I'd like us to build a quadcopter drone for farm work, one that both sprays and spreads. The buyers are contractors who treat fields by the hectare. They get it through machinery dealers, who also repair it, so damaged parts must come off with ordinary hand tools. Plan on 3,000 a year. I want parts and assembly under $7,000 each, batteries included.

It has to lift 40 kg of granular fertiliser and hover with that for 0.12 h, a bit over seven minutes, on a 48 V system. Full thrust should be at least 1.8 times the loaded weight, because these things fly in gusts. It must put out 70 kg a minute over a 5 m strip from 3 m up. One person fills it, from whichever side the trailer is on, and changes packs without tools. It follows a planned route, keeps its height over the ground and sees obstacles ahead. The spray heads live on the aircraft. The tank and pumps are a separate project: they will take the spreader's place and feed one 8 mm hose per side, so the spreader has to come off easily.

Ready to fly but empty, it can weigh 60 kg at most, since two people lift it. It rides in a pickup with the spreader on, in a space 2.0 m long, 1.2 m wide and 0.8 m high. It works in rain and fertiliser dust and gets rinsed with a hose every evening, so nothing electrical may depend on staying dry by luck.

---

## What 40 kg and seven minutes ask for

I budget 51.5 kg empty, so 91.5 kg loaded. Each rotor holds 91.5 × 9.81 / 4 = 224 N in hover. Two 13-cell packs of 48.1 V and 20 Ah carry 1,924 Wh.

A 1,194 mm rotor needs about 14 N·m at 1,900 rpm for that lift. Four take 4 × 14 × 199 rad/s = 11.1 kW at the shafts, about 12.5 kW from the packs. Over 0.12 h that is 1,500 Wh, or 78% of the charge.

Full thrust is about 455 N a rotor. It sizes the arms. With the hopper empty it also gives 1,820 / 505 = 3.6 g, which sizes the battery mounting.

## Choices that set the layout

| Question | Chosen | Alternative | Why it loses |
|---|---|---|---|
| Rotor size | 1,194 mm | 900 mm | Hover power rises to 12.5 × 1,194 / 900 = 16.6 kW; 0.12 h then needs 1,990 Wh, more than the packs hold |
| Arms | Hinged, folding level | Fixed | About 1.43 m wide with the blades folded, against 1.2 m |
| Arm tube | 7075 aluminium | Carbon | Stiffer and lighter, but the cost aim rules it out |
| Feeding | Two screws | One screw of the same size | It would need about 940 rpm for 70 kg a minute; two need 470 |

The rotors stand 1,244 mm apart lengthwise and 1,272 mm across, so the blade tips clear by 50 mm at the closest.

The platform and packs cover the middle, so a hopper with its mouth there can't be filled. It runs across under the platform instead, through both leg loops, with a mouth at each side.

## An arm that folds and still carries 455 N

The tube is 42 × 1.5 mm. At the socket's mouth, 518 mm from the rotor, full thrust gives 236 N·m / 1,866 mm³ = 126 MPa. The 25 mm lead hole sees about 100 MPa before local concentration. 7075-T6 yields near 500 MPa; fatigue at the hole's edge has yet to be worked out.

The socket sits between the flanges of the side beam on two 10 mm pins, 62 mm apart. One is the hinge; the other is a ball lock pin that pulls out by hand. Thrust makes 258 N·m at the pins. Over the 67 mm between flange centres that is 3.9 kN, or 1.9 kN a pin. The motor's 28 N·m adds 28 / 0.062 / 2 = 0.2 kN at each flange. The hinge pin then bears on the 5 mm flange with about 43 MPa.

Unlocked, each arm swings 55° toward nose or tail. Paired motors then lie about 100 mm apart, and the blades fold back along the arms.

## Drives

| Drive | Needs | Has |
|---|---|---|
| Rotor | 14 N·m in hover, 28 at full thrust | Direct outrunner, 15.6 N·m rated, 28 peak; two 6003 bearings |
| Feed screw | 470 rpm; torque in damp fertiliser to be measured | Gearmotor, 600 rpm, 1.5 N·m rated, 3 peak |
| Spreading disc | 0.58 kg/s × 54.5 rad/s × 0.088² m² = 0.245 N·m at 520 rpm | Outrunner, 0.28 N·m rated, 0.6 peak |
| Atomiser | Droplet size to be tested | 16,000 rpm, 0.035 N·m rated |

Direct drive leaves no gearbox to service on the arm.

## From hopper to ground

At about 0.75 kg/L, 40 kg of urea takes 53 L; the hopper holds 57 L. Its floors slope 31° because fertiliser slides on polyethylene from about 22°.

Each 56 mm screw with 60 mm lead moves 124 cm³ a turn. At 80% fill, 600 rpm gives about 45 kg a minute. A spout leads the granules to a disc inboard of and below the feeder. The guard opens over 150°, downward and inward, clear of the legs.

## Materials and processes at 3,000 a year

| Pieces | Material | Process | What it asks of the shape |
|---|---|---|---|
| Beams, arm sockets, motor mounts, controller cradles, feeder housings | 6061-T6 | Extruded, sawn, machined | Constant section, screw ports drawn in |
| Arm tubes | 7075-T6 | Sawn, drilled | Plain stock tube |
| Leg loops | 6061-T6 | Bent in halves as T4, then aged | One bend radius, 56 mm |
| Battery carrier, bay floor, leg braces | 5052-H32 | Laser cut; carrier bent once | Flat blanks |
| Blades, 12,000 of each hand | PA6-GF30 | Injection moulded | Slotted root with an even skin |
| Deck, hood, nose, arm-end guards | ASA | Injection moulded | 2.5 mm walls, draft |
| Hopper | HDPE | Rotomoulded, openings routed | Round edges, 3 mm wall |
| Controller covers | A380 | Die cast | Drafted fins |
| Feed screws | Acetal | Moulded in half turns | Opens along its axis |

Moulded blades serve the cost aim as the aluminium arms do; laying up 24,000 carbon blades a year would not. Motors, packs, sensors, connectors, bushes and fasteners are bought.

## Current, cables and water

Loaded hover draws 12,500 / 48 = 260 A: 130 A a pack and 65 A an arm. Sockets at the tail feed two copper busbars, and a pair of AWG8 leads goes to each arm. The leads pass the hinge in a slack loop and run inside the tube to a controller beside the motor. In the rear arms an 8 mm hose runs with them, from a self-closing coupling in the side beam's lower flange to the atomiser.

Plain board connectors stay under gasketed covers, but the nose's openings for its radars and camera still need seals. Silicone seals the bay's floor to the beams and round its screws. Plain drain holes would let the evening's hose jet in, so four duckbill valves drain the floor; a jet from below shuts their lips. Cable plugs in the open are sealed M12 and M8; the battery sockets' blades are covered only by the packs. Moulded or cast feet limit how far the covers squeeze their gaskets.

A forward radar, a terrain radar, a satellite receiver and a flight computer on rubber mounts cover the route flying.

## Assembly and service

The feeders go onto the hopper, then the cross bars and leg loops. The platform is bolted up separately and set on top. Finished arms follow, then covers, propellers and packs.

To remove the spreader, a contractor takes off two caps, four M8 bolts and one plug. The legs go with it, so the tank unit brings its own. An arm comes off at its two pins once its leads and, at the rear, its hose are undone. Its tube is bonded into the hinge socket, so those two are replaced together. The packs slide up off their rails after a latch is released.

## Check against the brief

- **40 kg payload:** not shown in volume. 57 L is only 7% over the 53 L needed, so the fertilisers' bulk density has to be measured, and the heaps must be levelled by hand. I estimate that pouring alone fills 37 L, about 28 kg. Hands then reach the feed screws, and guarding these is missed: each outlet needs a fixed grille. It must stand well above the screw: close to it, gaps that stop fingers would choke on damp fertiliser. Its gaps, its height and how so tall a guard goes in through the mouth have to be worked out.
- **0.12 h on 48 V:** met on paper with new packs, using 78% of the charge; to be flown. At 56.5 kg it takes 84%, which packs aged to 80% of their capacity don't hold, so the point at which they are retired has to be set.
- **Thrust 1.8 times weight:** 1,820 / 898 = 2.0 at the budget, but 1.9 at 56.5 kg, with the motors at their full 28 N·m peak. That is too close to call met; to be measured.
- **70 kg a minute:** met by calculation: the screws can move about 89, and the discs' rated torque covers about 80; to be tested with damp fertiliser and the grilles in place.
- **5 m strip from 3 m:** to be tested.
- **60 kg empty:** open until weighed. The budget is 51.5 kg, but aluminium arms, nylon blades and the motors' long stators may bring it to about 56.5 kg with wiring, only 6% under the limit. Thrust is then still 1.9 times weight, but hover uses about 84% of the charge and takes about 14.7 N·m a motor. At the 60 kg limit it would take 14.7 × 100 / 96.5 = 15.2 N·m. A 27 mm stator is rated at only 14, so the motors have a 30 mm one, good for about 14 × 30 / 27 = 15.6 N·m. That leaves 3% on a scaled rating; motor heat is to be tested at 60 kg.
- **Pickup space:** met, about 1.66 × 1.05 × 0.71 m folded, against 2.0 × 1.2 × 0.8 m.
- **Filling from either side:** there is a mouth at each side. Whether one person can level the full 40 kg across a hopper 1.05 m wide from one of them is to be tested. A long rake has to come with it; if that fails, the hopper has to grow taller, for which the pickup leaves 0.1 m.
- **Packs without tools, spray heads, 8 mm hoses:** met; the latches work by hand, and one 8 mm hose a side leads to the head on each rear arm.
- **Spreader removal and repair with hand tools:** met in layout; times to be tested.
- **Route, height and obstacles:** equipment fitted; to be tested.
- **Rain, dust and rinsing:** missed, because the nose's openings lack seals and the battery contacts are exposed while the packs are off. The sockets, which one pack keeps live, need touch-proof contacts, a seal against the fitted pack and a tethered watertight cap for when it is off. Contacts that hold no water, room for the seal in the pack's head and a place for the cap in flight have to be worked out. The motors are open, so their windings are ordered coated. They and the bay's seals are to be tested.
- **$7,000:** not costed. Aluminium arms, moulded blades and shared extrusions serve it.

Weak spots:

- The arm's first bending mode is estimated near 19 Hz. Empty hover is at 24 Hz, so the rotors pass through it on every start, and in flight when one drops to (19 / 24)² = 63% of that hover's thrust. It needs a tap test, then rotors balanced closely enough, or damping added, for the arm to stand that speed; a slightly stiffer arm would only bring the mode nearer to hover.
- The blade root's local peak is estimated at 89 MPa, against about 110 for damp nylon. It needs spin and fatigue tests. A margin of 1.2 is too thin where a blade can hit someone, so the root's strength is missed. It needs more section or a stronger compound; which, and how much, has to be worked out on damp fatigue strength.
- There is no stop button on the aircraft. Switching off or pulling the packs isolates it. Both mean reaching between blade tips 78 mm apart, so the remote needs a stop and a latched arming key. On the ground, drives must run only while the remote reports the key in; the loader pockets it for filling and pack changes.

The outlet grilles, the safe battery sockets, the stronger blade roots, the nose seals, the rake and the remote with its key aren't in the model that follows. They must be worked out and added, the aircraft weighed and costed, and the tests above passed before release.

design.py (build123d, millimetres) builds the pieces and their assembly, and ends with product, the parts list, where each made piece names the folder of its shop programs. Its other words: bodies: what moves as one, the first standing still; joins: how the copies of a body hold; joints: a tree, each at 0 in the pose drawn; stops: copies that meet at the end of a range; order: each copy with the way it comes from, and how far; show: about six seconds of the product at work; beside: lies by the product; carries: the load of its use; yearly: how many are made in a year; spec: the ratings, loads, sizes and flows of such a product; drives: what moves each axis; tools: tool points with their payload; balances: it walks, flies, swims or balances; harnesses: wires and cables with their ends, holds and runs, cut to length. Part 1 of 4:

FILE: design.py
"""Agricultural quadcopter of the 40 kg class, with its granule module fitted and its spray stalks stowed. The nose points to +x."""

import functools
import math
from collections import namedtuple

from build123d import *


X, Y, Z = Vector(1, 0, 0), Vector(0, 1, 0), Vector(0, 0, 1)
UP, DOWN = (Align.CENTER, Align.CENTER, Align.MIN), (Align.CENTER, Align.CENTER, Align.MAX)
BOTH = (-1, 1)
PITCH = {2.5: 0.45, 3: 0.5, 4: 0.7, 5: 0.8, 6: 1, 8: 1.25, 12: 1, 16: 1.5}  # ISO 261; M12 and M16 are fine
CLEAR = {2.5: 2.9, 3: 3.4, 4: 4.5, 5: 5.5, 6: 6.6, 8: 9}  # ISO 273 medium
Bore = namedtuple("Bore", "at along d depth kind", defaults=["drill"])  # kind: drill, ream or tap


def corners(a, b, centre=(0, 0)):
    return [(centre[0] + i * a, centre[1] + j * b) for i in BOTH for j in BOTH]


def polar(r, angle):
    return r * math.cos(math.radians(angle)), r * math.sin(math.radians(angle))


# Mouldings
WALL, DRAFT = 2.5, 2
WELL_D = 9.5  # pocket round an M4 head
PILOT_D = 3.3  # for 4.2 thread-forming screws
GASKET_T, GASKET_SEATED, FOOT_D = 1.5, 1, 7  # foam gaskets, and the feet that stop a cover's squeeze

# Rotor pattern: front right, front left, rear left, rear right
ROTOR_X, ROTOR_Y, ARM_Z, ARM_ANGLE = 622, 636, 570, 38
QUARTERS = [(1, -1), (1, 1), (-1, 1), (-1, -1)]
ARM_NAMES = ["front right", "front left", "rear left", "rear right"]
REAR = (2, 3)
HUB_ANGLES = [82, 41, 107, 64]
BLADE_FOLDS = [-43, -3, 4, -4, 0, 0, 4, -4]

# Arm, along its own x with the rotor at 0
TUBE_D, TUBE_WALL, TUBE_FROM, TUBE_TO = 42, 1.5, -588, 40
ROOT = -568  # the line of hinge pin and lock bolt
PIN_D, PIN_OFFSET, FOLD, LOCK_GRIP, LOCK_TIP = 10, 31, 55, 75, 10
BALL_D, BALL_OUT, BALL_Z = 3, 0.8, -LOCK_GRIP - 1.5  # the lock pin's balls stand out under the beam until its button is pressed
SOCKET_W, SOCKET_H, SOCKET_FROM, LUG_TO, SOCKET_TO = 83, 59.4, -21, 20, 50
COLLAR_D, COLLAR_FLATS, TUBE_SCREW_X, GLUE_GAP = 55, 52, 36, 0.2
BUSH_D, BUSH_L, BUSH_FLANGE, BUSH_T = 12, 10, 18, 1
MOUNT_FROM, MOUNT_TO, MOUNT_W, MOUNT_TOP, MOUNT_BOTTOM = -78, 42, 52, 36, -54
TABLE_W, TABLE_T, MOUNT_WALL, MOUNT_FLOOR = 82, 4, 2, 4
RING_D, CLAMP_BORE, SLIT, LUG_W, LUG_BOTTOM, CLAMP_Z = 47, TUBE_D + 0.1, 2, 14, -36, -29.5  # the slit clamps of motor mount and cradle
CLAMP_SCREWS, LOCATING_X, ACCESS_D = (-58, 22), -50, 10
MOTOR_HOLES = corners(22, 34)
GUARD_PORTS = [(s * 21.5, z) for s in BOTH for z in (22, -46)]
CRADLE_FROM, CRADLE_TO, CRADLE_W, CRADLE_TOP, CRADLE_T, CRADLE_RAKE = -236, -80, 80, 27, 3, 22
CRADLE_SCREWS, CRADLE_EDGE, CRADLE_FIN, CRADLE_FIN_YS = (-185, -100), (11, 7), (1.6, 9), (21, 25.5)
LEAD_HOLE_X, LEAD_HOLE_D, LEAD_BUSH_D, LEAD_FLANGE_D = -215, 25, 22, 28
ESC_X, ESC, ESC_CORNER = (CRADLE_FROM + CRADLE_TO) / 2, (CRADLE_TO - CRADLE_FROM, CRADLE_W), 15.5
ESC_H, ESC_FIN, ESC_WALL, ESC_FLANGE, ESC_COVER_HOLES = 24, 5, 1.8, 2.5, corners(73, 35)
ESC_GASKET_T, ESC_GASKET_SEATED, ESC_GASKET_W, PAD_T = 1, 0.8, 3, 0.5
ESC_BOARD_HOLES = [(x, s * y) for x, y in ((-48, 32), (14, 32), (66, 11.5)) for s in BOTH]
ESC_POST_D, ESC_POST_H = 10, 8
BOARD_T = 1.6
GUARD_W, GUARD_WAIST, GUARD_TOP, GUARD_BOTTOM, GUARD_DEPTH = 90, 76, 35, -68, 32

# Motor and hub, heights above the arm's axis
BELL_D, BELL_FROM, BELL_TO, HUB_Z = 152, 49, 91, 105
STATOR_D, STATOR_H, STATOR_Z, TEETH, MAGNETS = 136, 30, 52, 36, 42
SHAFT_D, BEARING_D, BEARING_H, BEARING_ZS = 17, 35, 10, (41, 72)  # 6003
SPIGOT_D, HUB_HOLES = 12, [polar(15, 45 + 90 * k) for k in range(4)]
LOWER_T, UPPER_T, SPACER_H, SPACER_D, EYE_R, PIVOT_R = 4, 4, 17, 44, 20, 50
WASHER_D, WASHER_T, THRUST_RING_T, EYE_BUSH_L = 34, 1.5, 1.3, 12  # a bush takes the blade's pull, and shares its flapping moment with the thrust washers
EYE_PLAY = 0.3  # over the thrust ring: room for the moulded eye to scatter and swell
SPRING_D, SPRING_BORE, SPRING_T, SPRING_FREE, SPRING_GAP = 20, 10.2, 0.5, 1.15, THRUST_RING_T + EYE_PLAY  # two DIN 2093 C 20 in series inside the thrust ring: 220 N, 0.6 short of flat
EYE_T = SPACER_H - WASHER_T - SPRING_GAP
BLADE_Z, HUB_TOP = HUB_Z + LOWER_T + WASHER_T + EYE_T / 2, HUB_Z + LOWER_T + SPACER_H + UPPER_T
PROP_D, PROP_PITCH, BLADE_LAND, BLADE_SWING = 1194, 457, 1.2, 125
BLADE_GATE = (4, 4.5)  # it stays open to pack the root, and is cut off at a pad behind the eye
# Slots in the root, whose webs spread the bush's load to the eye's rim: the middles of both ends, as x and toward the leading edge, and the width
ROOT_SKIN, ROOT_SLOTS = 3.3, [((-4.5, -12.4), (94, -14.2), 4.2), ((8.7, -4.5), (98, -5.1), 3.4), ((8.7, 4.5), (98, 3.3), 3.4), ((-4.5, 12.4), (94, 12.4), 4.2),
                              *[((-14, s * 3.5), (-12, s * 3.5), 3.8) for s in BOTH], *[((-10.6, s * 10), (-9, s * 8.8), 3) for s in BOTH]]
# From the pivot: x, leading edge, trailing edge, thickness, share of the full pitch angle, rise
BLADE_ROWS = [(0, 19, 19, 13.5, 0, 0), (18, 19, 19, 13.5, 0, 0), (36, 19, 19, 12.5, 0, 0), (60, 22, 27, 9.5, 0.3, 0), (100, 30, 54, 6.5, 0.8, 0), (140, 34, 68, 6.3, 1, 0),
              (200, 33, 62, 6, 1, 1), (280, 29, 52, 5.3, 1, 2), (370, 24, 42, 4.4, 1, 3.5), (460, 18, 33, 3.6, 1, 5), (520, 11, 28, 3, 1, 6), (PROP_D / 2 - PIVOT_R, 0, 24, 2.2, 1, 6.5)]

# Spray stalk, from its pivot
STALK_X, STALK_Z, STALK_DROP, STALK_SWING = -15, -78, 20, 90
KNUCKLE_R, KNUCKLE_W, KNUCKLE_TAIL, KNUCKLE_WALL, FRICTION_T, FORK_T = 20, 28, -56, 3, 1.6, 4
FORK_W, FORK_L, FORK_RAKE, FORK_HOLES = KNUCKLE_W + 2 * FRICTION_T + 2 * FORK_T, 76, 30, corners(28, 9.5)
FORK_CLIP, LEAD_D, SPRAY_LEAD_D, HOSE_D, PAYLOAD_CABLE_D = (20, 7), 3.9, 5, 8, 9.6
CLIP_EYES = {SPRAY_LEAD_D: (9, 3.7), HOSE_D: (10.5, 5.2), PAYLOAD_CABLE_D: (13, 6)}  # the eye from its screw, and off the face
STALK_D, STALK_WALL, STALK_FROM, STALK_TO = 22, 1.5, -206, -30
ATOMISER_X, ATOMISER_L, SET_SCREW_AT, SPRAY_DISC_D = -186, 74, 10, 70

# Platform
BEAM_H, FLANGE_T, WEB_T, BEAM_IN, BEAM_OUT, BEAM_END, BEAM_NOSE = 72, 5, 4, 236, 326, 216, 262
DECK_Z, FLOOR_Z = ARM_Z + BEAM_H / 2, ARM_Z - BEAM_H / 2
ROOT_AT = Vector(ROTOR_X, ROTOR_Y) + Vector(polar(ROOT, ARM_ANGLE))
HINGE_AT, LOCK_AT = (ROOT_AT + Vector(polar(PIN_OFFSET, ARM_ANGLE + 90 * s)) for s in BOTH)
SOCKET_HEEL = Vector(SOCKET_FROM, PIN_OFFSET - SOCKET_W / 2)  # from the hinge; it meets the web only past the locked position
OVERTRAVEL = math.degrees(math.asin((HINGE_AT.Y - BEAM_IN - WEB_T) / SOCKET_HEEL.length) - math.atan(SOCKET_HEEL.Y / SOCKET_HEEL.X)) - ARM_ANGLE
PARK_AT = HINGE_AT + (SOCKET_HEEL + Vector(2, -PIN_D / 2 - 0.3)).rotate(Axis.Z, ARM_ANGLE - FOLD)  # locked in here, the bolt bars the folded arm's heel
STOP_X, STOP, STOP_L = 207, (15, 6), 60  # it lies flat on the web between the channel's corner radii
ARM_HOLE_X, ARM_HOLE_D, ARM_BUNDLE_DS = 62, 20, (12.5, 14)  # the front and the rear harnesses pass the web in grommets
BETWEEN_FLANGES = BEAM_H - 2 * FLANGE_T - 0.4  # the sawn length of the posts
CROSS_X, CROSS_W, CROSS_WALL, CROSS_CAP, CROSS_PORTS = 150, 36, 1.8, 4, corners(12, 24)
CAP, CAP_H, CAP_END_H, CAP_Y, CAP_SCREW_X = (280, 68), 28, 10, 292, 110
PANEL, PANEL_H = (250, BEAM_H), 10
FLOOR, FLOOR_T = (2 * CROSS_X + CROSS_W - 8, 2 * BEAM_IN + 28), 1.2
FLOOR_SCREW_YS = (-190, -65, 65, 190)
DRAINS, DRAIN_D, DRAIN_BORE = corners(124, 228), 6, 3.5
ANTENNA_X, ANTENNA_Y = 154, 222
RTK_HOLE_Y, RADIO_HOLE_Y = 165, 58  # the antenna leads leave the cross beams here
LIFT_BAR, LIFT_BAR_X, LIFT_BAR_L = 12, 66, 499
DECK, DECK_H, DECK_HOLES = (280, 512), LIFT_BAR + WALL, corners(LIFT_BAR_X, 243.5)
# The spine over the avionics: x, half width, height above the beams
SPINE_ROWS = [(-132, 96, 36), (-80, 106, 55), (0, 112, 65), (60, 112, 65), (160, 107, 54), (250, 101, 39), (312, 96, 25)]
DECK_GASKET_W, DECK_SEAL_D, DECK_SEAL_T = 6, 8, 1  # a bonded seal closes each screw hole of the deck
DECK_GASKET_T, DECK_SEATED = 3, 2  # thick enough to follow the rim between its screws
DECK_EAR, DECK_EAR_HOLE, DECK_EARS = (26, 20), 5, [*corners(CROSS_X, 185), (-CROSS_X, 0)]  # screwed to the cross beams, they hold the rim on its gasket
HOOD_GAP, HOOD_SPRUE_X = 0.5, 53
HOOD_EDGE = [(46, 80), (52, 58), (100, 44), (146, 18), (180, 31), (220, 28), (243, -16), (297, -16), (310, 16), (314, 80)]  # x, height above the beams
HOOD_WELLS, HOOD_BOSSES = [(CROSS_X, s * 40) for s in BOTH], [(270, s * 44) for s in BOTH]
HOOD_WAYS, HOOD_LAND = [(at, d) for places, d in ((HOOD_WELLS, 19), (HOOD_BOSSES, 11)) for at in places], 3  # a land round each way presses the deck's nose on its gasket
HANDLE_Y, HANDLE_L, HANDLE_TOP_L, HANDLE_W, HANDLE_H, HANDLE_BAR = 140, 164, 84, 24, 56, 15
NOSE_FROM, NOSE_TO, NOSE_H, NOSE_HALF = CROSS_X + CROSS_W / 2, 312, 78, (107, 95)
NOSE_FLOOR = DECK_Z - NOSE_H + WALL
NOSE_BOLTS, CABLE_HOLE_D = corners(86, 13), 25
RADAR_X, RADAR_Z, RADAR_D, RADAR_L = 351, 583, 74, 186

# Avionics
COMPUTER_X, COMPUTER, COMPUTER_H, COMPUTER_BASE_T = 218, (64, 110), 15, 2
COMPUTER_HOLES, COMPUTER_BOARD, COMPUTER_BOARD_HOLES = [(0, s * 43) for s in BOTH], (54, 68), corners(23, 30)
BUFFER_D, BUFFER_H, BUFFERS = 15, 15, corners(22, 62)
TERRAIN_X, TERRAIN, TERRAIN_SCREW_Y, STANDOFF_H = 284, (40, 44), 28, 6  # it looks down ahead of the hopper
CAMERA_AT, CAMERA, CAMERA_SCREW_X = (288, 64), (48, 22, 22), 13  # under the chin it sees 33 degrees upward past the radar
BUS_XS, BUS, BUS_T, POST_H, POST_Y = (-45, 0), (20, 272), 3, 16, 22  # plus bar, minus bar
BUS_Z = FLOOR_Z + POST_H + BUS_T
STUD_YS = (-125, -95, -55, 55, 95, 125)
FEED_STUD_Y, FUSE_PITCH, FUSE_T = 0, 30, 1  # ISO 8820-5, type SF30
FUSE_POST_AT = (BUS_XS[0] - FUSE_PITCH, FEED_STUD_Y)
POWER_X, POWER_BOARD, POWER_BOARD_HOLES = 78, (72, 110), corners(32, 51)
MODULE_BOX, MODULE_H, MODULE_SCREW = (44, 50), 16, 15
RADIO_AT, RTK_AT = (-108, 0), (100, 100)
GROMMET_AT, GROMMET_D, MOTOR_CABLE_D = (-120, -206), 14, 5.6
HOSE_PORT, ELBOW = (16, 266), 16

# Sockets and lands on the boards
POWER_PLUGS = {"feed": ("feed", (-22, 0)), "spreader": ("spreader", (-16, -25)), "right spray": ("spray", (-16, -40)), "left spray": ("spray", (-16, 40)),
               "front right": ("arm", (16, -50)), "front left": ("arm", (16, 50)), "rear left": ("arm", (-10, 50)), "rear right": ("arm", (-10, -50)),
               "computer": ("computer", (22, -36)), "radio": ("avionics", (4, 38)), "RTK": ("avionics", (22, 38)), "right pack": ("pack", (-30, -29)), "left pack": ("pack", (-30, 29))}
COMPUTER_PLUGS_X, COMPUTER_WINDOW = -15, (10, 63)
COMPUTER_PLUGS = {name: (COMPUTER_PLUGS_X, y) for name, y in (("power", -7), ("radar", 10), ("camera", -24), ("terrain", 24))}
COMPUTER_NETS = ["+12V_FLIGHT", "+12V", "GND", "GND", "ROTOR_CANH", "ROTOR_CANL", "SENSOR_CANH", "SENSOR_CANL", "PAYLOAD_CANH", "PAYLOAD_CANL", "PWM1", "PWM2", "PWM3", "PWM4", "RAIL", "GND"]
DRIVER_PLUGS = {"payload": (-62, 15), "right auger": (62, -15), "left auger": (34, -15), "right disc": (-62, -15), "left disc": (-34, -15), "right level": (-36, 15), "left level": (-16, 15)}
M12_PINS, M12_PIN_HOLE, PEG_HOLES = [polar(3.6, 45 + 90 * k) for k in range(4)], 1.7, [(s * 8, -3.2) for s in BOTH]  # the last are for the Mega-Fit socket
M8_PINS = {1: polar(1.9, 180), 3: polar(1.9, 0), 4: polar(1.9, 90)}  # IEC 61076-2-104: supply, return and signal of a female socket from behind
ESC_POSTS = {"plus": (4, 6), "minus": (-12, -6), "U": (38, -23), "V": (38, 0), "W": (38, 23)}
ESC_PLUG = (-55, -20)

# Batteries
BATTERY_Y, BATTERY, BATTERY_Z, BATTERY_HEAD_Z = 97, (138, 188, 296), 348, 600
CARRIER_X, CARRIER_T, CARRIER_W, CARRIER_BEND, SHELF = -CROSS_X - CROSS_W / 2, 2.5, 360, 4, 110
CARRIER_BACK = CARRIER_X - CARRIER_T
CARRIER_WINDOW, CARRIER_WINDOW_Z = (100, 120), 435
RAIL_OFFSET, RAIL_FROM, RAIL_TO, RAIL_STEM, RAIL_HEAD = 70, 356, DECK_Z, (5, 9), (4, 16)
RAIL_LEAD, RAIL_TIP, RAIL_MITRE = 22, 4, 55  # the pointed top that a pack finds
RAIL_YS = [s * BATTERY_Y + t * RAIL_OFFSET for s in BOTH for t in BOTH]
RAIL_BOLT_ZS, RAIL_SCREW_ZS = (ARM_Z - 13, ARM_Z + 13), (372, 470)
PLUG, PLUG_FROM, PLUG_SCREW_Y, PLUG_SCREW_Z = (26, 70), 514, 16, 523

# Granule module
MODULE_X, LEG_Y, LEG_D, LEG_WALL, LEG_BEND = 16, 290, 28, 1.5, 56
LEG_SEAT_W, LEG_SEAT, LEG_SEAT_T, LEG_SEAT_FROM, LEG_SEAT_TO, LEG_PIN_X = 60, (40, 28), 2, 18, 58, 30
LEG_TOP, ARCH_Z = FLOOR_Z - LEG_SEAT_T - LEG_D / 2, 295
LEG_PATH = [(0, LEG_TOP), (203, LEG_TOP), (450, LEG_D / 2), (244, LEG_D / 2), (96, ARCH_Z), (0, ARCH_Z)]
JOINER_L, JOINER_D, JOINER_BORE, JOINER_LEAD, JOINER_SINK, MODULE_BOLT_X = 116, LEG_D - 2 * LEG_WALL - 0.3, 12, 1.5, 10, 46
POST_W, POST_BACK = 15, 8
BRACE_T, BRACE_TOP, BRACE_BAR_Z, BRACE_BOTTOM = 2.5, 278, 200, 166
BRACE_Y = LEG_Y - LEG_D / 2
BRACE_BOLTS = [(LEG_PATH[3][0] + (LEG_PATH[4][0] - LEG_PATH[3][0]) * (z - LEG_D / 2) / (ARCH_Z - LEG_D / 2), z) for z in (180, 232)]
BAR_X, BAR, BAR_Z, BAR_WALL, BAR_TOP = 102, 20, 184, 1.5, 3
BOX_AT, BOX, BOX_H, BOX_HOLES = (4, 238), (164, 68), 19, corners(87, 11)
BOX_LID_X, BOX_LID, BOX_LID_H, BOX_CAP_X, BOX_CAP_D, BOX_CAP_H = 30, (96, 60), 25, -50, 56, 29
DRIVER_BOARD, SOCKET_BACK, SOCKET_THREAD = (150, 56), 7, 10
LEVEL_X = -102  # the sensors look through the hopper's rear wall along each outlet
HOPPER_X, HOPPER_WALL, HOPPER_R, HOPPER_Z = 35, 3, 12, 261
HOPPER_END = [(92, HOPPER_Z - 4), (186, 346), (186, 436), (140, 506)]  # half length along x, z
HOPPER_PLAN = [(192, 340), (142, 540)]  # half length along x, y
MOUTH_Y, MOUTH_Z, MOUTH_SLOPE, MOUTH_FACE = 312, 500, 6, 214
MOUTH_LIP = (MOUTH_Y + polar(MOUTH_FACE, -MOUTH_SLOPE)[0], MOUTH_Z + polar(MOUTH_FACE, -MOUTH_SLOPE)[1])
HOPPER_BEADS = (-210, -70, 70, 210)  # stiffen the roof
FEED_Y, SUMP_HALF, FLOOR_SLOPE = 150, 54, 31  # fertiliser slides on polyethylene from 22 degrees
HOPPER_SIDE = [*[(FEED_Y + s * (SUMP_HALF + run), HOPPER_Z + run * math.tan(math.radians(FLOOR_SLOPE))) for s, run in ((-1, 78), (-1, 0), (1, 0), (1, 312))], MOUTH_LIP, (MOUTH_Y, MOUTH_Z)]  # y, z
MOUTH = [(-120, 14), (120, 14), (128, 176), (-128, 176)]  # across, down the slope
MOUTH_R, OUTLET, OUTLET_R = 14, (160, 44), 10
OUTLET_SCREWS, OPEN_LID_AT = corners(62, 41), (160, 790)  # the heads of the rivet nuts stop the gasket's squeeze
FEED_FROM, FEED_TO, FEED_BORE, FEED_HALF = -150, 130, 59, 33
FEED_Z = HOPPER_Z - GASKET_SEATED - FEED_HALF
FEED_PORTS, FEED_FOOT_Y, FEED_FOOT, FEED_FLANGE = corners(19, 27.5), 30, 5, 2.5
AUGER_D, AUGER_CORE, AUGER_LEAD, FLIGHT_T, SEGMENTS = 56, 18, 60, 3, 9
AUGER_L, AUGER_HEX, JOURNAL_D, JOURNAL_L, DRIVE_L = SEGMENTS * AUGER_LEAD / 2, 10, PIN_D - 0.1, 11, 16  # the journal stays inside its bush over all the end play
AUGER_X = FEED_FROM + BUSH_T + 2  # the clip, and end play that takes the growth of 40 degrees in the sun
# Each disc lies inboard of its feeder and below it, so that the vanes let the granules go downward and inward, clear of the legs
DISC_OFFSET, SHROUD_TURN, SHROUD_OPEN = (40, -30), 22, 150
SHROUD_D, SHROUD_FLOOR, SHROUD_H, SHROUD_DOME, SHROUD_COVER_D = 190, 9, 35, 24, 206
SHROUD_BOSSES = [polar(98, a) for a in (-8, 57, 123, 188)]
DISC_D, DISC_T, VANE_H, DISC_MOTOR_D, DISC_MOTOR_H = 176, 3, 15, 50, 28
DISC_HOLES, DISC_MOTOR_HOLES = [polar(10, 120 * k) for k in range(3)], [polar(15, 30 + 120 * k) for k in range(3)]


# Holes that are drilled, reamed or tapped, in each piece's coordinates


def bolt_holes(places):
    """In a cross beam a bolt clamps the outer wall alone; head and driver pass the inner one."""
    return [Bore((s * CROSS_W / 2, y, z), -s * X, d, CROSS_WALL) for s, d in ((1, CLEAR[5]), (-1, ACCESS_D)) for y, z in places]


MODULE_BOLTS = [MODULE_X + s * MODULE_BOLT_X for s in BOTH]
SIDE_BEAM_TOP_BORES = [
    *[Bore((s * p.X, p.Y, BEAM_H / 2), -Z, d, BEAM_H, "ream") for s in BOTH for p, d in ((HINGE_AT, PIN_D), (LOCK_AT, BUSH_D), (PARK_AT, PIN_D))],
    Bore((*HOSE_PORT, BEAM_H / 2), -Z, 12.5, BEAM_H),
    *[Bore((x, LEG_Y, BEAM_H / 2), -Z, CLEAR[8], BEAM_H) for x in MODULE_BOLTS],
    *[Bore((s * x, y, t * BEAM_H / 2), -t * Z, 4, FLANGE_T, "tap") for s in BOTH for t in BOTH for x, y in ((CAP_SCREW_X, CAP_Y), DECK_HOLES[-1])]]
SIDE_BEAM_BORES = SIDE_BEAM_TOP_BORES + [
    *[Bore((s * CROSS_X + u, BEAM_IN, v), Y, CLEAR[6], WEB_T) for s in BOTH for u, v in CROSS_PORTS],
    *[Bore((s * x, BEAM_IN, 0), Y, d, WEB_T) for s in BOTH for x, d in ((STOP_X, CLEAR[4]), (ARM_HOLE_X, ARM_HOLE_D))]]
CROSS_BORES = [  # +x is the beam's outer side
    *[Bore((0, y, -BEAM_H / 2), Z, 4, CROSS_CAP, "tap") for y in FLOOR_SCREW_YS],
    *[Bore((ANTENNA_X - CROSS_X, s * ANTENNA_Y, BEAM_H / 2), -Z, 12, CROSS_CAP, "tap") for s in BOTH]]
FRONT_BEAM_BORES = CROSS_BORES + [
    *bolt_holes(NOSE_BOLTS),
    *[Bore((0, y, BEAM_H / 2), -Z, 4, CROSS_CAP, "tap") for x, y in HOOD_WELLS + DECK_EARS if x > 0],
    Bore((CROSS_W / 2, 0, 0), -X, CABLE_HOLE_D, CROSS_W), Bore((-CROSS_W / 2, RTK_HOLE_Y, 0), X, CABLE_HOLE_D, CROSS_WALL)]
REAR_BEAM_BORES = CROSS_BORES + [
    *bolt_holes([(y, z - ARM_Z) for y in RAIL_YS for z in RAIL_BOLT_ZS]),
    *[Bore((0, y, BEAM_H / 2), -Z, 4, CROSS_CAP, "tap") for x, y in DECK_EARS if x < 0],
    *[Bore((CROSS_W / 2, s * BATTERY_Y, 0), -X, CABLE_HOLE_D, CROSS_W) for s in BOTH],
    *[Bore((-CROSS_W / 2, s * RADIO_HOLE_Y, 0), X, CABLE_HOLE_D, CROSS_WALL) for s in BOTH]]
PORT_BORES = [Bore((u, s * BEAM_IN, v), -s * Y, 6, 19, "tap") for s in BOTH for u, v in CROSS_PORTS]
STOP_BORES = [Bore((0, -STOP[1] / 2, 0), Y, 4, STOP[1], "tap")]
HANDLE_SCREWS = corners(LIFT_BAR_X, HANDLE_Y)
LIFT_BAR_BORES = [Bore((0, y, LIFT_BAR / 2), -Z, CLEAR[4], LIFT_BAR) for x, y in DECK_HOLES + HANDLE_SCREWS if x > 0]
LEG_SEAT_BORES = [Bore((MODULE_BOLT_X, 0, LEG_D / 2 + LEG_SEAT_T), -Z, CLEAR[8], 2 * LEG_SEAT_T), Bore((LEG_PIN_X, LEG_SEAT[0] / 2, 0), -Y, PIN_D, LEG_SEAT[0])]
POST_BORES = [Bore((0, BEAM_OUT - LEG_Y, 0), -Y, 4, 8, "tap")]
SOCKET_BORES = [*[Bore((0, s * PIN_OFFSET, SOCKET_H / 2), -Z, BUSH_D, SOCKET_H, "ream") for s in BOTH],  # two screws back the bond up, where the tube's bending stress is nil
                *[Bore((TUBE_SCREW_X, s * COLLAR_D / 2, 0), -s * Y, 5, (COLLAR_D - TUBE_D) / 2, "tap") for s in BOTH]]
TUBE_BORES = [Bore((ROOT + TUBE_SCREW_X, TUBE_D / 2, 0), -Y, 5.2, TUBE_D), Bore((LEAD_HOLE_X, 0, TUBE_D / 2), -Z, LEAD_HOLE_D, 10), Bore((LOCATING_X, TUBE_D / 2, 0), -Y, CLEAR[5], TUBE_D)]
MOUNT_BORES = [
    *[Bore((x, y, MOUNT_TOP), -Z, CLEAR[6], TABLE_T) for x, y in MOTOR_HOLES],
    Bore((LOCATING_X, MOUNT_W / 2, 0), -Y, CLEAR[5], MOUNT_W),
    *[Bore((x, MOUNT_W / 2, CLAMP_Z), -Y, ACCESS_D, MOUNT_WALL) for x in CLAMP_SCREWS],
    *[Bore((x, LUG_W / 2, CLAMP_Z), -Y, CLEAR[5], (LUG_W - SLIT) / 2) for x in CLAMP_SCREWS],
    *[Bore((x, -SLIT / 2, CLAMP_Z), -Y, 5, (LUG_W - SLIT) / 2, "tap") for x in CLAMP_SCREWS],
    *[Bore((MOUNT_TO, y, z), -X, 4, 10, "tap") for y, z in GUARD_PORTS],
    *[Bore((STALK_X + x, y, MOUNT_BOTTOM), Z, 4, MOUNT_FLOOR, "tap") for x, y in FORK_HOLES]]
CRADLE_BORES = [
    Bore((LEAD_HOLE_X, 0, CRADLE_TOP), -Z, LEAD_HOLE_D, 14),
    *[Bore((ESC_X + x, y, CRADLE_TOP), -Z, 4, CRADLE_EDGE[1], "tap") for x, y in ESC_COVER_HOLES],
    *[Bore((ESC_X + x, y, CRADLE_TOP), -Z, 3, 4.8, "tap") for x, y in ESC_BOARD_HOLES],
    *[Bore((x, LUG_W / 2, CLAMP_Z), -Y, CLEAR[4], (LUG_W - SLIT) / 2) for x in CRADLE_SCREWS],
    *[Bore((x, -LUG_W / 2, CLAMP_Z), Y, 4, (LUG_W - SLIT) / 2, "tap") for x in CRADLE_SCREWS]]
SPACER_BORES = [Bore((x, y, SPACER_H), -Z, CLEAR[5], SPACER_H) for x, y in HUB_HOLES]
FORK_BORES = [*[Bore((x, y, KNUCKLE_R + FORK_T), -Z, CLEAR[4], FORK_T) for x, y in FORK_HOLES], Bore((0, FORK_W / 2, 0), -Y, 8.2, FORK_W),
              *[Bore((FORK_CLIP[0], s * FORK_W / 2, FORK_CLIP[1]), -s * Y, 4, FORK_T, "tap") for s in BOTH]]
STALK_BORES = [Bore((ATOMISER_X - SET_SCREW_AT, STALK_D / 2, 0), -Y, 5.2, 3)]
LEG_BORES = [*[Bore((MODULE_BOLT_X, 0, z + LEG_D / 2), -Z, CLEAR[8], LEG_D) for z in (LEG_TOP, ARCH_Z)], *[Bore((x, LEG_D / 2, z), -Y, CLEAR[5], LEG_D) for x, z in BRACE_BOLTS],
             Bore((LEG_PIN_X, LEG_D / 2, LEG_TOP), -Y, PIN_D, LEG_D)]
JOINER_BORES = [Bore((s * MODULE_BOLT_X, 0, t * JOINER_D / 2), -t * Z, 8, (JOINER_D - JOINER_BORE) / 2 + 2, "tap") for s in BOTH for t in BOTH]
JOINER_PIN_BORES = [Bore((s * LEG_PIN_X, JOINER_D / 2, 0), -Y, PIN_D + 1, JOINER_D) for s in BOTH]
BAR_HALF = BRACE_Y - BRACE_T
BAR_BORES = [*[Bore((0, s * BAR_HALF, 0), -s * Y, 6, 18, "tap") for s in BOTH],
             *[Bore((0, s * FEED_Y + t * FEED_FOOT_Y, up * BAR / 2), -up * Z, d, depth) for up, d, depth in ((1, CLEAR[5], BAR_TOP), (-1, ACCESS_D, 15)) for s in BOTH for t in BOTH]]
FEED_BORES = [
    *[Bore((x, y, z), way, 4, 12, "tap") for x, way in ((FEED_FROM, X), (FEED_TO, -X)) for y, z in FEED_PORTS],
    *[Bore((HOPPER_X + x, y, FEED_HALF), -Z, CLEAR[5], FEED_FLANGE) for x, y in OUTLET_SCREWS],
    *[Bore((LEVEL_X, y, FEED_HALF), -Z, CLEAR[4], FEED_FLANGE) for _, y in OUTLET_SCREWS[:2]],
    *[Bore((x, y, -FEED_HALF), Z, 5, FEED_FOOT, "tap") for x, y in corners(BAR_X, FEED_FOOT_Y, (MODULE_X, 0))]]
RAIL_BORES = [Bore((0, 0, z), -X, 5, RAIL_STEM[0] + RAIL_HEAD[0], "tap") for z in RAIL_BOLT_ZS + RAIL_SCREW_ZS]


def hub_bores(t):
    return [*[Bore((x, y, t), -Z, CLEAR[5], t) for x, y in HUB_HOLES], Bore((0, 0, t), -Z, SPIGOT_D, t, "ream"), *[Bore((s * PIVOT_R, 0, t), -Z, PIN_D + 0.1, t, "ream") for s in BOTH]]


LOWER_BORES, UPPER_BORES = hub_bores(LOWER_T), hub_bores(UPPER_T)


# Features that several pieces share


def drill(bores):
    """Cuts a table of holes from the piece that is being built."""
    add([Solid.make_cylinder(b.d / 2, b.depth, Plane(b.at, z_dir=b.along)) for b in bores], mode=Mode.SUBTRACT)


def outline(points, radius=0):
    """A polygon with rounded corners."""
    turn = sum(a[0] * b[1] - a[1] * b[0] for a, b in zip(points, points[1:] + points[:1]))
    with BuildSketch() as shape:
        Polygon(*(points if turn > 0 else points[::-1]), align=None)
        if radius:
            fillet(shape.vertices(), radius)
    return shape.sketch


def mirrored(points):
    """A half outline with its mirror image across the second axis."""
    return points + [(-u, v) for u, v in points[::-1] if u]


def rounded(size, radius):
    with BuildSketch() as shape:
        RectangleRounded(*size, radius)
    return shape.sketch


def dome(shape, height, draft, edge, inset=0):
    """A drafted body on z = 0 with a rounded top edge; with inset, the room inside a shell of that wall."""
    with BuildPart() as body:
        with BuildSketch():
            add(shape)
            if inset:
                offset(amount=-inset)
        extrude(amount=height - inset, taper=draft)
        if edge > inset:
            fillet(body.faces().sort_by(Axis.Z)[-1].edges(), edge - inset)
    return body.part


def peg(at, d, z0, z1, draft=1):
    """A round pin, d across at z0, that narrows toward z1, or widens if the draft is negative."""
    return Solid.make_cone(d / 2, d / 2 - abs(z1 - z0) * math.tan(math.radians(draft)), abs(z1 - z0), Plane((*at, z0), z_dir=(0, 0, z1 - z0)))


def ring(bore, outside, height):
    with BuildPart() as piece:
        Cylinder(outside / 2, height, align=UP)
        Hole(bore / 2)
    return piece.part


def shell_with_wells(outer, room, wells, wall=WALL):
    """A shell, open at z = 0, with screw pockets that reach down to its rim."""
    top = outer.bounding_box().max.Z + 1
    with BuildPart() as shell:
        add(outer)
        add(room.cut(*[peg(at, WELL_D + 1.6 * wall, 0, top, -1.5) for at in wells]), mode=Mode.SUBTRACT)
        add([peg(at, WELL_D, wall, top, -1.5) for at in wells], mode=Mode.SUBTRACT)
        drill([Bore((*at, 0), Z, CLEAR[4], wall) for at in wells])
    return shell.part


def flanged_shell(outers, rooms, rim, flange, holes, seated):
    """A shell, open at z = 0, whose flange presses a gasket as far as the feet under its screws allow."""
    with BuildPart() as shell:
        extrude(rim, flange, taper=1)
        add([*outers, *[peg(at, FOOT_D, 0, -seated, 5) for at in holes]])
        add(rooms, mode=Mode.SUBTRACT)
        drill([Bore((*at, -seated), Z, CLEAR[4], seated + flange) for at in holes])
    return shell.part


# Platform


def side_beam_section():
    with BuildSketch() as section:
        with Locations(((BEAM_IN + BEAM_OUT) / 2, 0)):
            Rectangle(BEAM_OUT - BEAM_IN, BEAM_H)
        with Locations((BEAM_OUT, 0)):
            RectangleRounded(2 * (BEAM_OUT - BEAM_IN - WEB_T), BEAM_H - 2 * FLANGE_T, 1, mode=Mode.SUBTRACT)
    return section.sketch


def side_beam_plan():
    tip = BEAM_END - (BEAM_OUT - BEAM_NOSE) * math.tan(math.radians(ARM_ANGLE))  # the ends stand square to the arms
    with BuildSketch() as plan:
        add(outline(mirrored([(BEAM_END, BEAM_IN), (BEAM_END, BEAM_NOSE), (tip, BEAM_OUT)])))
        fillet(plan.vertices().filter_by(lambda v: v.Y > BEAM_IN + 1), 16)
    return plan.sketch


def make_side_beam():
    with BuildPart() as beam:
        extrude(Plane.YZ * side_beam_section(), BEAM_END, both=True)
        extrude(side_beam_plan(), BEAM_H, both=True, mode=Mode.INTERSECT)
        drill(SIDE_BEAM_BORES)
    return beam.part


def cross_beam_section():
    with BuildSketch() as section:
        RectangleRounded(CROSS_W, BEAM_H, 2)
        RectangleRounded(CROSS_W - 2 * CROSS_WALL, BEAM_H - 2 * CROSS_CAP, 1.5, mode=Mode.SUBTRACT)
        with Locations(*CROSS_PORTS):
            Circle(5)
            Circle((6 - PITCH[6]) / 2, mode=Mode.SUBTRACT)
    return section.sketch


def cross_beam(bores):
    with BuildPart() as beam:
        extrude(Plane.XZ * cross_beam_section(), BEAM_IN, both=True)
        drill(bores + PORT_BORES)
    return beam.part


def make_front_beam():
    return cross_beam(FRONT_BEAM_BORES)


def make_rear_beam():
    return cross_beam(REAR_BEAM_BORES)


def beam_post_section():
    reach = BEAM_OUT - LEG_Y
    with BuildSketch() as section:
        with Locations((0, (reach - POST_BACK) / 2)):
            RectangleRounded(POST_W, reach + POST_BACK, 2)
        Circle(CLEAR[8] / 2, mode=Mode.SUBTRACT)
        with Locations((0, 18.5)):
            RectangleRounded(POST_W - 5, 23, 2, mode=Mode.SUBTRACT)
    return section.sketch


def make_beam_post():  # keeps the flanges apart under a module bolt
    with BuildPart() as post:
        extrude(beam_post_section(), BETWEEN_FLANGES / 2, both=True)
        drill(POST_BORES)
    return post.part


def make_fold_stop():  # takes the folded arm's push to both flanges
    with BuildPart() as stop:
        Box(*STOP, STOP_L)
        drill(STOP_BORES)
    return stop.part


def make_lift_bar():  # under the deck cover; leads the handles' pull to the side beams
    with BuildPart() as bar:
        Box(LIFT_BAR, LIFT_BAR_L, LIFT_BAR)
        drill(LIFT_BAR_BORES)
    return bar.part


def cap_body(inset):
    with BuildPart() as body:
        add(dome(rounded(CAP, 16), CAP_H + 8, 8, 0, inset))
        with BuildSketch(Plane.XZ):
            with BuildLine():
                arch = ThreePointArc((-CAP[0] / 2 - 1, CAP_END_H - inset), (0, CAP_H - inset), (CAP[0] / 2 + 1, CAP_END_H - inset))
                Polyline(arch @ 1, (CAP[0] / 2 + 1, -1), (-CAP[0] / 2 - 1, -1), arch @ 0)
            make_face()
        extrude(amount=CAP[1], both=True, mode=Mode.INTERSECT)
        fillet(body.faces().sort_by(Axis.Z)[-1].edges(), 5 - inset)
    return body.part


def make_beam_cap():
    return shell_with_wells(cap_body(0), cap_body(WALL), [(s * CAP_SCREW_X, 0) for s in BOTH])


def panel_body(inset):
    with BuildPart() as body:
        add(dome(rounded(PANEL, 8), PANEL_H, 6, 4, inset))
        with BuildSketch(Plane.XY.offset(PANEL_H - inset)):  # a round and an oval boss
            with Locations((8, 0)):
                Circle(29 - inset)
            with Locations((95, 0)):
                SlotOverall(44 - 2 * inset, 28 - 2 * inset)
        extrude(amount=5, taper=20)
        add(peg((8, 0), 40 + 2 * inset, PANEL_H + 5 - inset, PANEL_H + 1 - inset, 20), mode=Mode.SUBTRACT)
    return body.part


def make_side_panel():
    return shell_with_wells(panel_body(0), panel_body(WALL), [(x, 0) for x in MODULE_BOLTS])


@functools.cache
def spine(grow, foot=0):
    """The crowned back of the fuselage, grown all round, from the height foot upward."""
    with BuildPart() as body:
        for x, half, high in SPINE_ROWS:
            w, h = half + grow, high + grow
            with BuildSketch(Plane.YZ.offset(x)):
                with BuildLine():
                    for s in BOTH:
                        Line((s * (w + 3), -30), (s * (w - 0.4), 4))
                        Bezier((s * (w - 0.4), 4), (s * (w - 0.4 - 0.08 * (h - 4)), 4 + 0.8 * (h - 4)), (s * (w - 22), h), (0, h))
                    Line((-w - 3, -30), (w + 3, -30))
                make_face()
        loft()
        split(bisect_by=Plane.XY.offset(foot))
    return body.part


def deck_body(inset):
    back, front = SPINE_ROWS[0][0] + 0.5 + inset, SPINE_ROWS[-1][0] - 0.5 - inset
    with BuildPart() as body:
        add(spine(-inset))
        extrude(Plane.XZ * outline([(back, -1), (front, -1), (front - 4, 80), (back + 24, 80)]), DECK[1], both=True, mode=Mode.INTERSECT)
        add(dome(rounded(DECK, 14), DECK_H, 6, 5, inset))
    return body.part


def hood_ways(grow=0):
    """Holes for the hood's screw pockets and bosses."""
    return [peg(at, d + grow, 0, 80) for at, d in HOOD_WAYS]


def make_deck_cover():
    with BuildPart() as cover:
        add(deck_body(0))
        with BuildSketch(Plane.XY.offset(DECK_SEATED)):
            with Locations(*[(x - math.copysign(DECK_EAR[0] / 2 - FOOT_D, x), y) for x, y in DECK_EARS]):
                RectangleRounded(*DECK_EAR, 6)
        extrude(amount=WALL, taper=DRAFT)
        add(deck_body(WALL), mode=Mode.SUBTRACT)
        split(bisect_by=Plane.XY.offset(DECK_SEATED))  # it stands on the lift bars and the ears' feet, with its rim on the gasket
        add([peg(at, FOOT_D + 1, DECK_SEATED, 0, DRAFT) for at in DECK_EARS])
        add(hood_ways(), mode=Mode.SUBTRACT)
        drill([Bore((*at, DECK_H), -Z, CLEAR[4], WALL) for at in DECK_HOLES + HANDLE_SCREWS] + [Bore((*at, 0), Z, DECK_EAR_HOLE, DECK_SEATED + WALL) for at in DECK_EARS])
    return cover.part


def make_deck_gasket():  # soft closed-cell EPDM foam, ASTM D1056 2A0, round the bay and the nose
    with BuildPart() as gasket:
        with BuildSketch():
            for inset, mode in ((0, Mode.ADD), (DECK_GASKET_W, Mode.SUBTRACT)):
                RectangleRounded(DECK[0] - 2 * inset, DECK[1] - 2 * inset, 14 - inset, mode=mode)
                nose = [(SPINE_ROWS[3][1] + 1.5 - inset, SPINE_ROWS[3][0]), (SPINE_ROWS[-1][1] - inset, NOSE_TO - inset)]
                add(outline([(x, y) for y, x in mirrored(nose)], 1), mode=mode)
        extrude(amount=DECK_GASKET_T)
    return gasket.part


def hood_side():
    with BuildPart() as side:
        with BuildSketch(Plane.XZ) as shape:
            add(outline(HOOD_EDGE))
            fillet(shape.vertices().filter_by(lambda v: v.Y < HOOD_EDGE[0][1] - 1), 10)
        extrude(amount=DECK[1] / 2, both=True)
        add([peg(at, 2 * WELL_D, -1, 40) for at in HOOD_WELLS])  # the screw pockets reach down to the front beam
    return side.part


def make_hood():
    with BuildPart() as hood:
        lands = [peg(at, d + 2 * HOOD_LAND, 20, 80, -1) - spine(0) for at, d in HOOD_WAYS]
        room = spine(HOOD_GAP, -26).cut(*lands, *[peg(at, 8, 0, 60, -0.6) for at in HOOD_BOSSES])
        add(shell_with_wells(spine(HOOD_GAP + WALL, -24), room, HOOD_WELLS))
        add(hood_side(), mode=Mode.INTERSECT)
        add([peg(at, PILOT_D + 0.2, 0, 32, 0.5) for at in HOOD_BOSSES], mode=Mode.SUBTRACT)
        top = hood.part.bounding_box().max.Z
        add(peg((HOOD_SPRUE_X, 0), 5, top - 1, top, 10))  # a level spot where the sprue is cut
    return hood.part


def handle_arch(inset):
    """The handle's side view, drawn in by inset, right across."""
    run = (HANDLE_L - HANDLE_TOP_L) / 2
    with BuildPart() as arch:
        with BuildSketch(Plane.XZ):
            add(outline(mirrored([(HANDLE_L / 2 + 4, -60), (HANDLE_L / 2 - 1, 18), (HANDLE_L / 2 - run, HANDLE_H)]), HANDLE_BAR + 6))
            if inset:
                offset(amount=-inset)
        extrude(amount=3 * HANDLE_W, both=True)
    return arch.part


def handle_gap():
    with BuildPart() as gap:
        extrude(Plane.XZ * outline(mirrored([(LIFT_BAR_X - 6, -20), (LIFT_BAR_X - 9, 20), (HANDLE_TOP_L / 2 - 6, HANDLE_H - HANDLE_BAR)]), 8), 3 * HANDLE_W, both=True)
    return gap.part


def make_handle():
    def body(inset):
        with BuildPart() as solid:
            extrude(Plane.YZ * outline(mirrored([(HANDLE_W / 2 - inset, 0), (HANDLE_W / 2 - 2 - inset, HANDLE_H + 1)])), HANDLE_L, both=True)
            add(handle_arch(inset), mode=Mode.INTERSECT)
            fillet([e for f in solid.faces() if abs(f.normal_at().Y) > 0.9 for e in f.edges() if e.center().Z > 1], 4.5 - inset)
        return solid.part

    feet = [(s * LIFT_BAR_X, 0) for s in BOTH]
    with BuildPart() as handle:
        add(body(0))
        add(body(3).cut(*[peg(at, 8.4, 0, HANDLE_H, -0.6) for at in feet]), mode=Mode.SUBTRACT)
        add(handle_gap(), mode=Mode.SUBTRACT)
        add([peg(at, PILOT_D + 0.2, 0, 29, 0.5) for at in feet], mode=Mode.SUBTRACT)
        add([peg(at, WELL_D, 0, DECK_SEAL_T) for at in feet], mode=Mode.SUBTRACT)
    return handle.part


NOSE_BACK_BORES = [*[Bore((NOSE_FROM, y, ARM_Z - DECK_Z + z), X, CLEAR[5], 5) for y, z in NOSE_BOLTS], Bore((NOSE_FROM, 0, ARM_Z - DECK_Z), X, CABLE_HOLE_D, 5)]
RADAR_SCREWS = [(s * 66, RADAR_Z) for s in BOTH]
NOSE_FRONT_BORES = [*[Bore((NOSE_TO, y, z - DECK_Z), -X, CLEAR[4], 5) for y, z in RADAR_SCREWS], Bore((NOSE_TO, 0, RADAR_Z - DECK_Z), -X, 16, 5)]
CHIN_SCREWS = [(COMPUTER_X + x, y) for x, y in BUFFERS] + [(TERRAIN_X, s * TERRAIN_SCREW_Y) for s in BOTH]
CAMERA_SCREWS = [(CAMERA_AT[0] + s * CAMERA_SCREW_X, CAMERA_AT[1]) for s in BOTH]
END_DRAFT = math.tan(math.radians(0.6))


def nose_body(inset):
    with BuildPart() as body:
        extrude(Plane.XY.rotated((180, 0, 0)) * outline([(x, s * (w - inset)) for s in BOTH for x, w in list(zip((NOSE_FROM - 12, NOSE_TO + 12), NOSE_HALF))[::s]]), NOSE_H - inset, taper=4)
        fillet(body.edges().group_by(Axis.Z)[0].filter_by(lambda e: abs(e.center().Y) > 1), 14 - inset)
        lean = END_DRAFT * NOSE_H * bool(inset)
        extrude(Plane.XZ * outline([(NOSE_FROM + inset, 0), (NOSE_TO - inset, 0), (NOSE_TO - inset - lean, -NOSE_H), (NOSE_FROM + inset + lean, -NOSE_H)]), DECK[0], both=True, mode=Mode.INTERSECT)
    return body.part


def make_nose_shell():
    with BuildPart() as nose:
        add(nose_body(0))
        add(nose_body(WALL).cut(*[peg(at, WELL_D + 1.6 * WALL, 0, -NOSE_H, -1) for at in HOOD_BOSSES]), mode=Mode.SUBTRACT)
        add([peg(at, WELL_D, -WALL, -NOSE_H, -1) for at in HOOD_BOSSES], mode=Mode.SUBTRACT)  # the hood's front screws go up these
        drill(NOSE_BACK_BORES + NOSE_FRONT_BORES + [Bore((*at, 0), -Z, CLEAR[4], WALL) for at in HOOD_BOSSES])
        with BuildSketch(Plane.XY.offset(-NOSE_H)):  # window of the terrain radar, screw holes and the way of the camera's leads
            with Locations((TERRAIN_X, 0)):
                RectangleRounded(TERRAIN[0] - 6, TERRAIN[1] - 6, 4)
            for places, d in ((CHIN_SCREWS, CLEAR[4]), (CAMERA_SCREWS, CLEAR[3]), ([CAMERA_AT], 13)):
                with Locations(*places):
                    Circle(d / 2)
        extrude(amount=WALL, mode=Mode.SUBTRACT)
    return nose.part


BUS_POSTS = [(x, s * POST_Y) for x in BUS_XS for s in BOTH]
MODULE_SCREWS = [(x + s * MODULE_SCREW, y) for x, y in (RADIO_AT, RTK_AT) for s in BOTH]
FLOOR_SCREWS = [(s * CROSS_X, y) for s in BOTH for y in FLOOR_SCREW_YS] + DECK_HOLES
POWER_STANDOFFS = [(POWER_X + x, y) for x, y in POWER_BOARD_HOLES]
ARM_TIE, SIGNAL_TIE = (ARM_HOLE_X, 178), (44, 92)
TIE_MOUNTS = corners(*ARM_TIE) + [(SIGNAL_TIE[0], s * SIGNAL_TIE[1]) for s in BOTH]
CLINCH = {3: 4.2, 4: 5.4, 6: 8.7}  # holes for self-clinching standoffs and nuts


def make_bay_floor():
    with BuildPart() as floor:
        with BuildSketch():
            RectangleRounded(*FLOOR, 6)
            for places, d in ((FLOOR_SCREWS + MODULE_SCREWS + TIE_MOUNTS, CLEAR[4]), ([*BUS_POSTS, FUSE_POST_AT], CLEAR[5]), (POWER_STANDOFFS, CLINCH[3]), ([GROMMET_AT], GROMMET_D), (DRAINS, DRAIN_D)):
                with Locations(*places):
                    Circle(d / 2, mode=Mode.SUBTRACT)
        extrude(amount=FLOOR_T)
    return floor.part


def make_busbar():
    with BuildPart() as bar:
        with BuildSketch():
            RectangleRounded(*BUS, 3)
            for places, d in (((*STUD_YS, FEED_STUD_Y), CLINCH[6]), ((-POST_Y, POST_Y), CLEAR[5])):
                with Locations(*[(0, y) for y in places]):
                    Circle(d / 2, mode=Mode.SUBTRACT)
        extrude(amount=BUS_T)
    return bar.part


def make_computer_base():
    with BuildPart() as base:
        with BuildSketch():
            RectangleRounded(COMPUTER[0], 2 * BUFFERS[-1][1] + 18, 8)
            for places, d in ((BUFFERS, CLEAR[4]), (COMPUTER_HOLES, CLINCH[4]), (COMPUTER_BOARD_HOLES, CLINCH[3])):
                with Locations(*places):
                    Circle(d / 2, mode=Mode.SUBTRACT)
        extrude(amount=COMPUTER_BASE_T)
    return base.part


def make_computer_case():
    shape = rounded(COMPUTER, 7)
    with BuildPart() as case:
        add(shell_with_wells(dome(shape, COMPUTER_H, 3, 3), dome(shape, COMPUTER_H, 3, 3, 2), COMPUTER_HOLES, 2))
        extrude(Plane((COMPUTER_PLUGS_X, 0, COMPUTER_H - 2)) * rounded(COMPUTER_WINDOW, 2), 2, mode=Mode.SUBTRACT)
    return case.part


def board(shape, holes, thickness=BOARD_T, d=3.2):
    with BuildPart() as bare:
        with BuildSketch():
            add(shape)
            with Locations(*holes):
                Circle(d / 2, mode=Mode.SUBTRACT)
        extrude(amount=thickness)
    return bare.part


def make_flight_board():
    return board(rounded(COMPUTER_BOARD, 2), COMPUTER_BOARD_HOLES)


def make_power_board():
    return board(rounded(POWER_BOARD, 2), POWER_BOARD_HOLES + [Vector(POWER_PLUGS["spreader"][1]) + at for at in PEG_HOLES])


def make_controller_board():
    return board(controller_board_outline(), ESC_BOARD_HOLES)


def make_spreader_board():  # its seven sealed sockets carry it
    return board(rounded(DRIVER_BOARD, 2), [Vector(at) + pin for at in list(DRIVER_PLUGS.values())[:-2] for pin in M12_PINS], d=M12_PIN_HOLE)

def carrier_holes():
    """The openings of the battery carrier's back, in y and z."""
    with BuildSketch() as holes:
        with Locations(*[(y, z) for y in RAIL_YS for z in RAIL_BOLT_ZS + RAIL_SCREW_ZS]):
            Circle(CLEAR[5] / 2)
        with Locations(*[(s * BATTERY_Y, 0) for s in BOTH]):
            with Locations((0, ARM_Z)):
                Circle(CABLE_HOLE_D / 2)
            with Locations(*[(t * PLUG_SCREW_Y, PLUG_SCREW_Z) for t in BOTH]):
                Circle(CLEAR[5] / 2)
            with Locations((0, CARRIER_WINDOW_Z)):
                RectangleRounded(*CARRIER_WINDOW, 16)
    return holes.sketch


def make_battery_carrier():
    with BuildPart() as carrier:
        with BuildSketch(Plane.XZ) as side:
            low = BATTERY_Z - CARRIER_T
            add(outline([(CARRIER_X, DECK_Z), (CARRIER_BACK, DECK_Z), (CARRIER_BACK, BATTERY_Z), (CARRIER_X - SHELF, BATTERY_Z), (CARRIER_X - SHELF, low), (CARRIER_X, low)]))
            fillet(side.vertices().sort_by_distance((CARRIER_X, low, 0))[0], CARRIER_BEND + CARRIER_T)
            fillet(side.vertices().sort_by_distance((CARRIER_BACK, BATTERY_Z, 0))[0], CARRIER_BEND)
        extrude(amount=CARRIER_W / 2, both=True)
        extrude(Plane.YZ.offset(CARRIER_BACK) * carrier_holes(), CARRIER_T, mode=Mode.SUBTRACT)
    return carrier.part


def rail_section(play=0):
    neck, back = -RAIL_STEM[0] + play, -RAIL_STEM[0] - RAIL_HEAD[0] - play
    half = [(RAIL_STEM[1] / 2 + play, 0), (RAIL_STEM[1] / 2 + play, neck), (RAIL_HEAD[1] / 2 + play, neck), (RAIL_HEAD[1] / 2 + play, back)]
    return outline([(x, y) for y, x in mirrored(half)], 0.5)


def make_battery_rail():
    flare = (RAIL_HEAD[1] - RAIL_TIP) / 2 / RAIL_LEAD
    with BuildPart() as rail:
        extrude(Plane.XY.offset(RAIL_FROM) * rail_section(), RAIL_TO - RAIL_FROM)
        extrude(Plane.YZ * outline(mirrored([(RAIL_TIP / 2 + flare * (RAIL_TO - RAIL_FROM), RAIL_FROM), (RAIL_TIP / 2, RAIL_TO)])), RAIL_HEAD[1], both=True, mode=Mode.INTERSECT)
        split(bisect_by=Plane((0, 0, RAIL_TO), z_dir=(polar(1, RAIL_MITRE)[1], 0, -polar(1, RAIL_MITRE)[0])))
        drill(RAIL_BORES)
    return rail.part


# Arms


def socket_section():
    with BuildSketch() as section:
        RectangleRounded(SOCKET_W, SOCKET_H, 1.5)
        Circle(TUBE_D / 2 + GLUE_GAP, mode=Mode.SUBTRACT)
    return section.sketch


def collar_section():
    with BuildSketch() as section:
        Circle(COLLAR_D / 2)
        Rectangle(COLLAR_D + 2, COLLAR_FLATS, mode=Mode.INTERSECT)
    return section.sketch


def make_arm_socket():
    with BuildPart() as socket:
        extrude(Plane.YZ.offset(SOCKET_FROM) * socket_section(), SOCKET_TO - SOCKET_FROM)
        with BuildSketch(Plane.YZ.offset(LUG_TO)):
            Rectangle(2 * SOCKET_W, 2 * SOCKET_H)
            add(collar_section(), mode=Mode.SUBTRACT)
        extrude(amount=SOCKET_TO, mode=Mode.SUBTRACT)
        drill(SOCKET_BORES)
    return socket.part


HINGE_PIN_L, CLIP_GROOVE = BEAM_H + 5, (8, 1.1)  # DIN 6799 size 8
HINGE_GRIP = BEAM_H + 0.6  # from head to groove; it spans the tallest extrusion


def hinge_pin_profile():
    r = PIN_D / 2 - 0.025
    return [(0, -HINGE_PIN_L), (r - 0.8, -HINGE_PIN_L), (r, 0.8 - HINGE_PIN_L), (r, 0), (9, 0), (9, 2.4), (8.4, 3), (0, 3)]


def make_hinge_pin():
    with BuildPart() as pin:
        revolve(Plane.XZ * outline(hinge_pin_profile()), Axis.Z)
        add(Pos(0, 0, -HINGE_GRIP - CLIP_GROOVE[1]) * ring(CLIP_GROOVE[0], PIN_D + 2, CLIP_GROOVE[1]), mode=Mode.SUBTRACT)
    return pin.part


def tube(d, wall, start, end):
    with BuildPart() as length:
        with BuildSketch(Plane.YZ.offset(start)):
            Circle(d / 2)
            Circle(d / 2 - wall, mode=Mode.SUBTRACT)
        extrude(amount=end - start)
    return length.part


def make_arm_tube():
    with BuildPart() as arm:
        add(tube(TUBE_D, TUBE_WALL, TUBE_FROM, TUBE_TO))
        drill(TUBE_BORES)
    return arm.part


def mount_section():
    height, middle = MOUNT_TOP - MOUNT_BOTTOM, (MOUNT_TOP + MOUNT_BOTTOM) / 2
    with BuildSketch() as cells:
        with Locations((0, middle + (MOUNT_FLOOR - TABLE_T) / 2)):
            Rectangle(MOUNT_W - 2 * MOUNT_WALL, height - TABLE_T - MOUNT_FLOOR)
        Circle(RING_D / 2, mode=Mode.SUBTRACT)
        Rectangle(MOUNT_W, 22, mode=Mode.SUBTRACT)
        with Locations((0, MOUNT_BOTTOM)):
            Rectangle(SLIT + 2 * MOUNT_WALL, height, mode=Mode.SUBTRACT)
        with Locations((0, LUG_BOTTOM / 2)):
            RectangleRounded(LUG_W, -LUG_BOTTOM, 1.5, mode=Mode.SUBTRACT)
        for y, z in GUARD_PORTS:
            with Locations((y + math.copysign(1, y), z + math.copysign(5, z))):
                RectangleRounded(9.5, 17.5, 3.5, mode=Mode.SUBTRACT)
    with BuildSketch() as section:
        with Locations((0, middle)):
            RectangleRounded(MOUNT_W, height, 4)
        with Locations((0, MOUNT_TOP - TABLE_T / 2)):
            RectangleRounded(TABLE_W, TABLE_T, 1)
        add(cells.sketch, mode=Mode.SUBTRACT)
        Circle(CLAMP_BORE / 2, mode=Mode.SUBTRACT)
        with Locations(*GUARD_PORTS):
            Circle((4 - PITCH[4]) / 2, mode=Mode.SUBTRACT)
    return section.sketch


def make_motor_mount():
    with BuildPart() as mount:
        extrude(Plane.YZ.offset(MOUNT_FROM) * mount_section(), MOUNT_TO - MOUNT_FROM)
        Box(-4 * MOUNT_FROM, SLIT, -MOUNT_BOTTOM, align=DOWN, mode=Mode.SUBTRACT)
        drill(MOUNT_BORES)
    return mount.part


def cradle_section():
    with BuildSketch() as section:
        Circle(RING_D / 2)
        with Locations((0, CRADLE_TOP - CRADLE_T / 2)):
            RectangleRounded(CRADLE_W, CRADLE_T, 0.5)
        with Locations((0, CRADLE_TOP - 7)):
            Rectangle(30, 10)
        for ys, size in ((CRADLE_FIN_YS, CRADLE_FIN), ([(CRADLE_W - CRADLE_EDGE[0]) / 2], CRADLE_EDGE)):  # fins under the bridge, and edges thick enough for blind threads
            with Locations(*[(s * y, CRADLE_TOP - size[1] / 2) for y in ys for s in BOTH]):
                RectangleRounded(*size, 0.5)
        with Locations((0, LUG_BOTTOM / 2)):
            RectangleRounded(LUG_W, -LUG_BOTTOM, 1.5)
        Circle(CLAMP_BORE / 2, mode=Mode.SUBTRACT)
    return section.sketch


CRADLE_END = CRADLE_FROM - 2 + CRADLE_TOP * math.tan(math.radians(CRADLE_RAKE))  # where the raked end meets the arm's axis
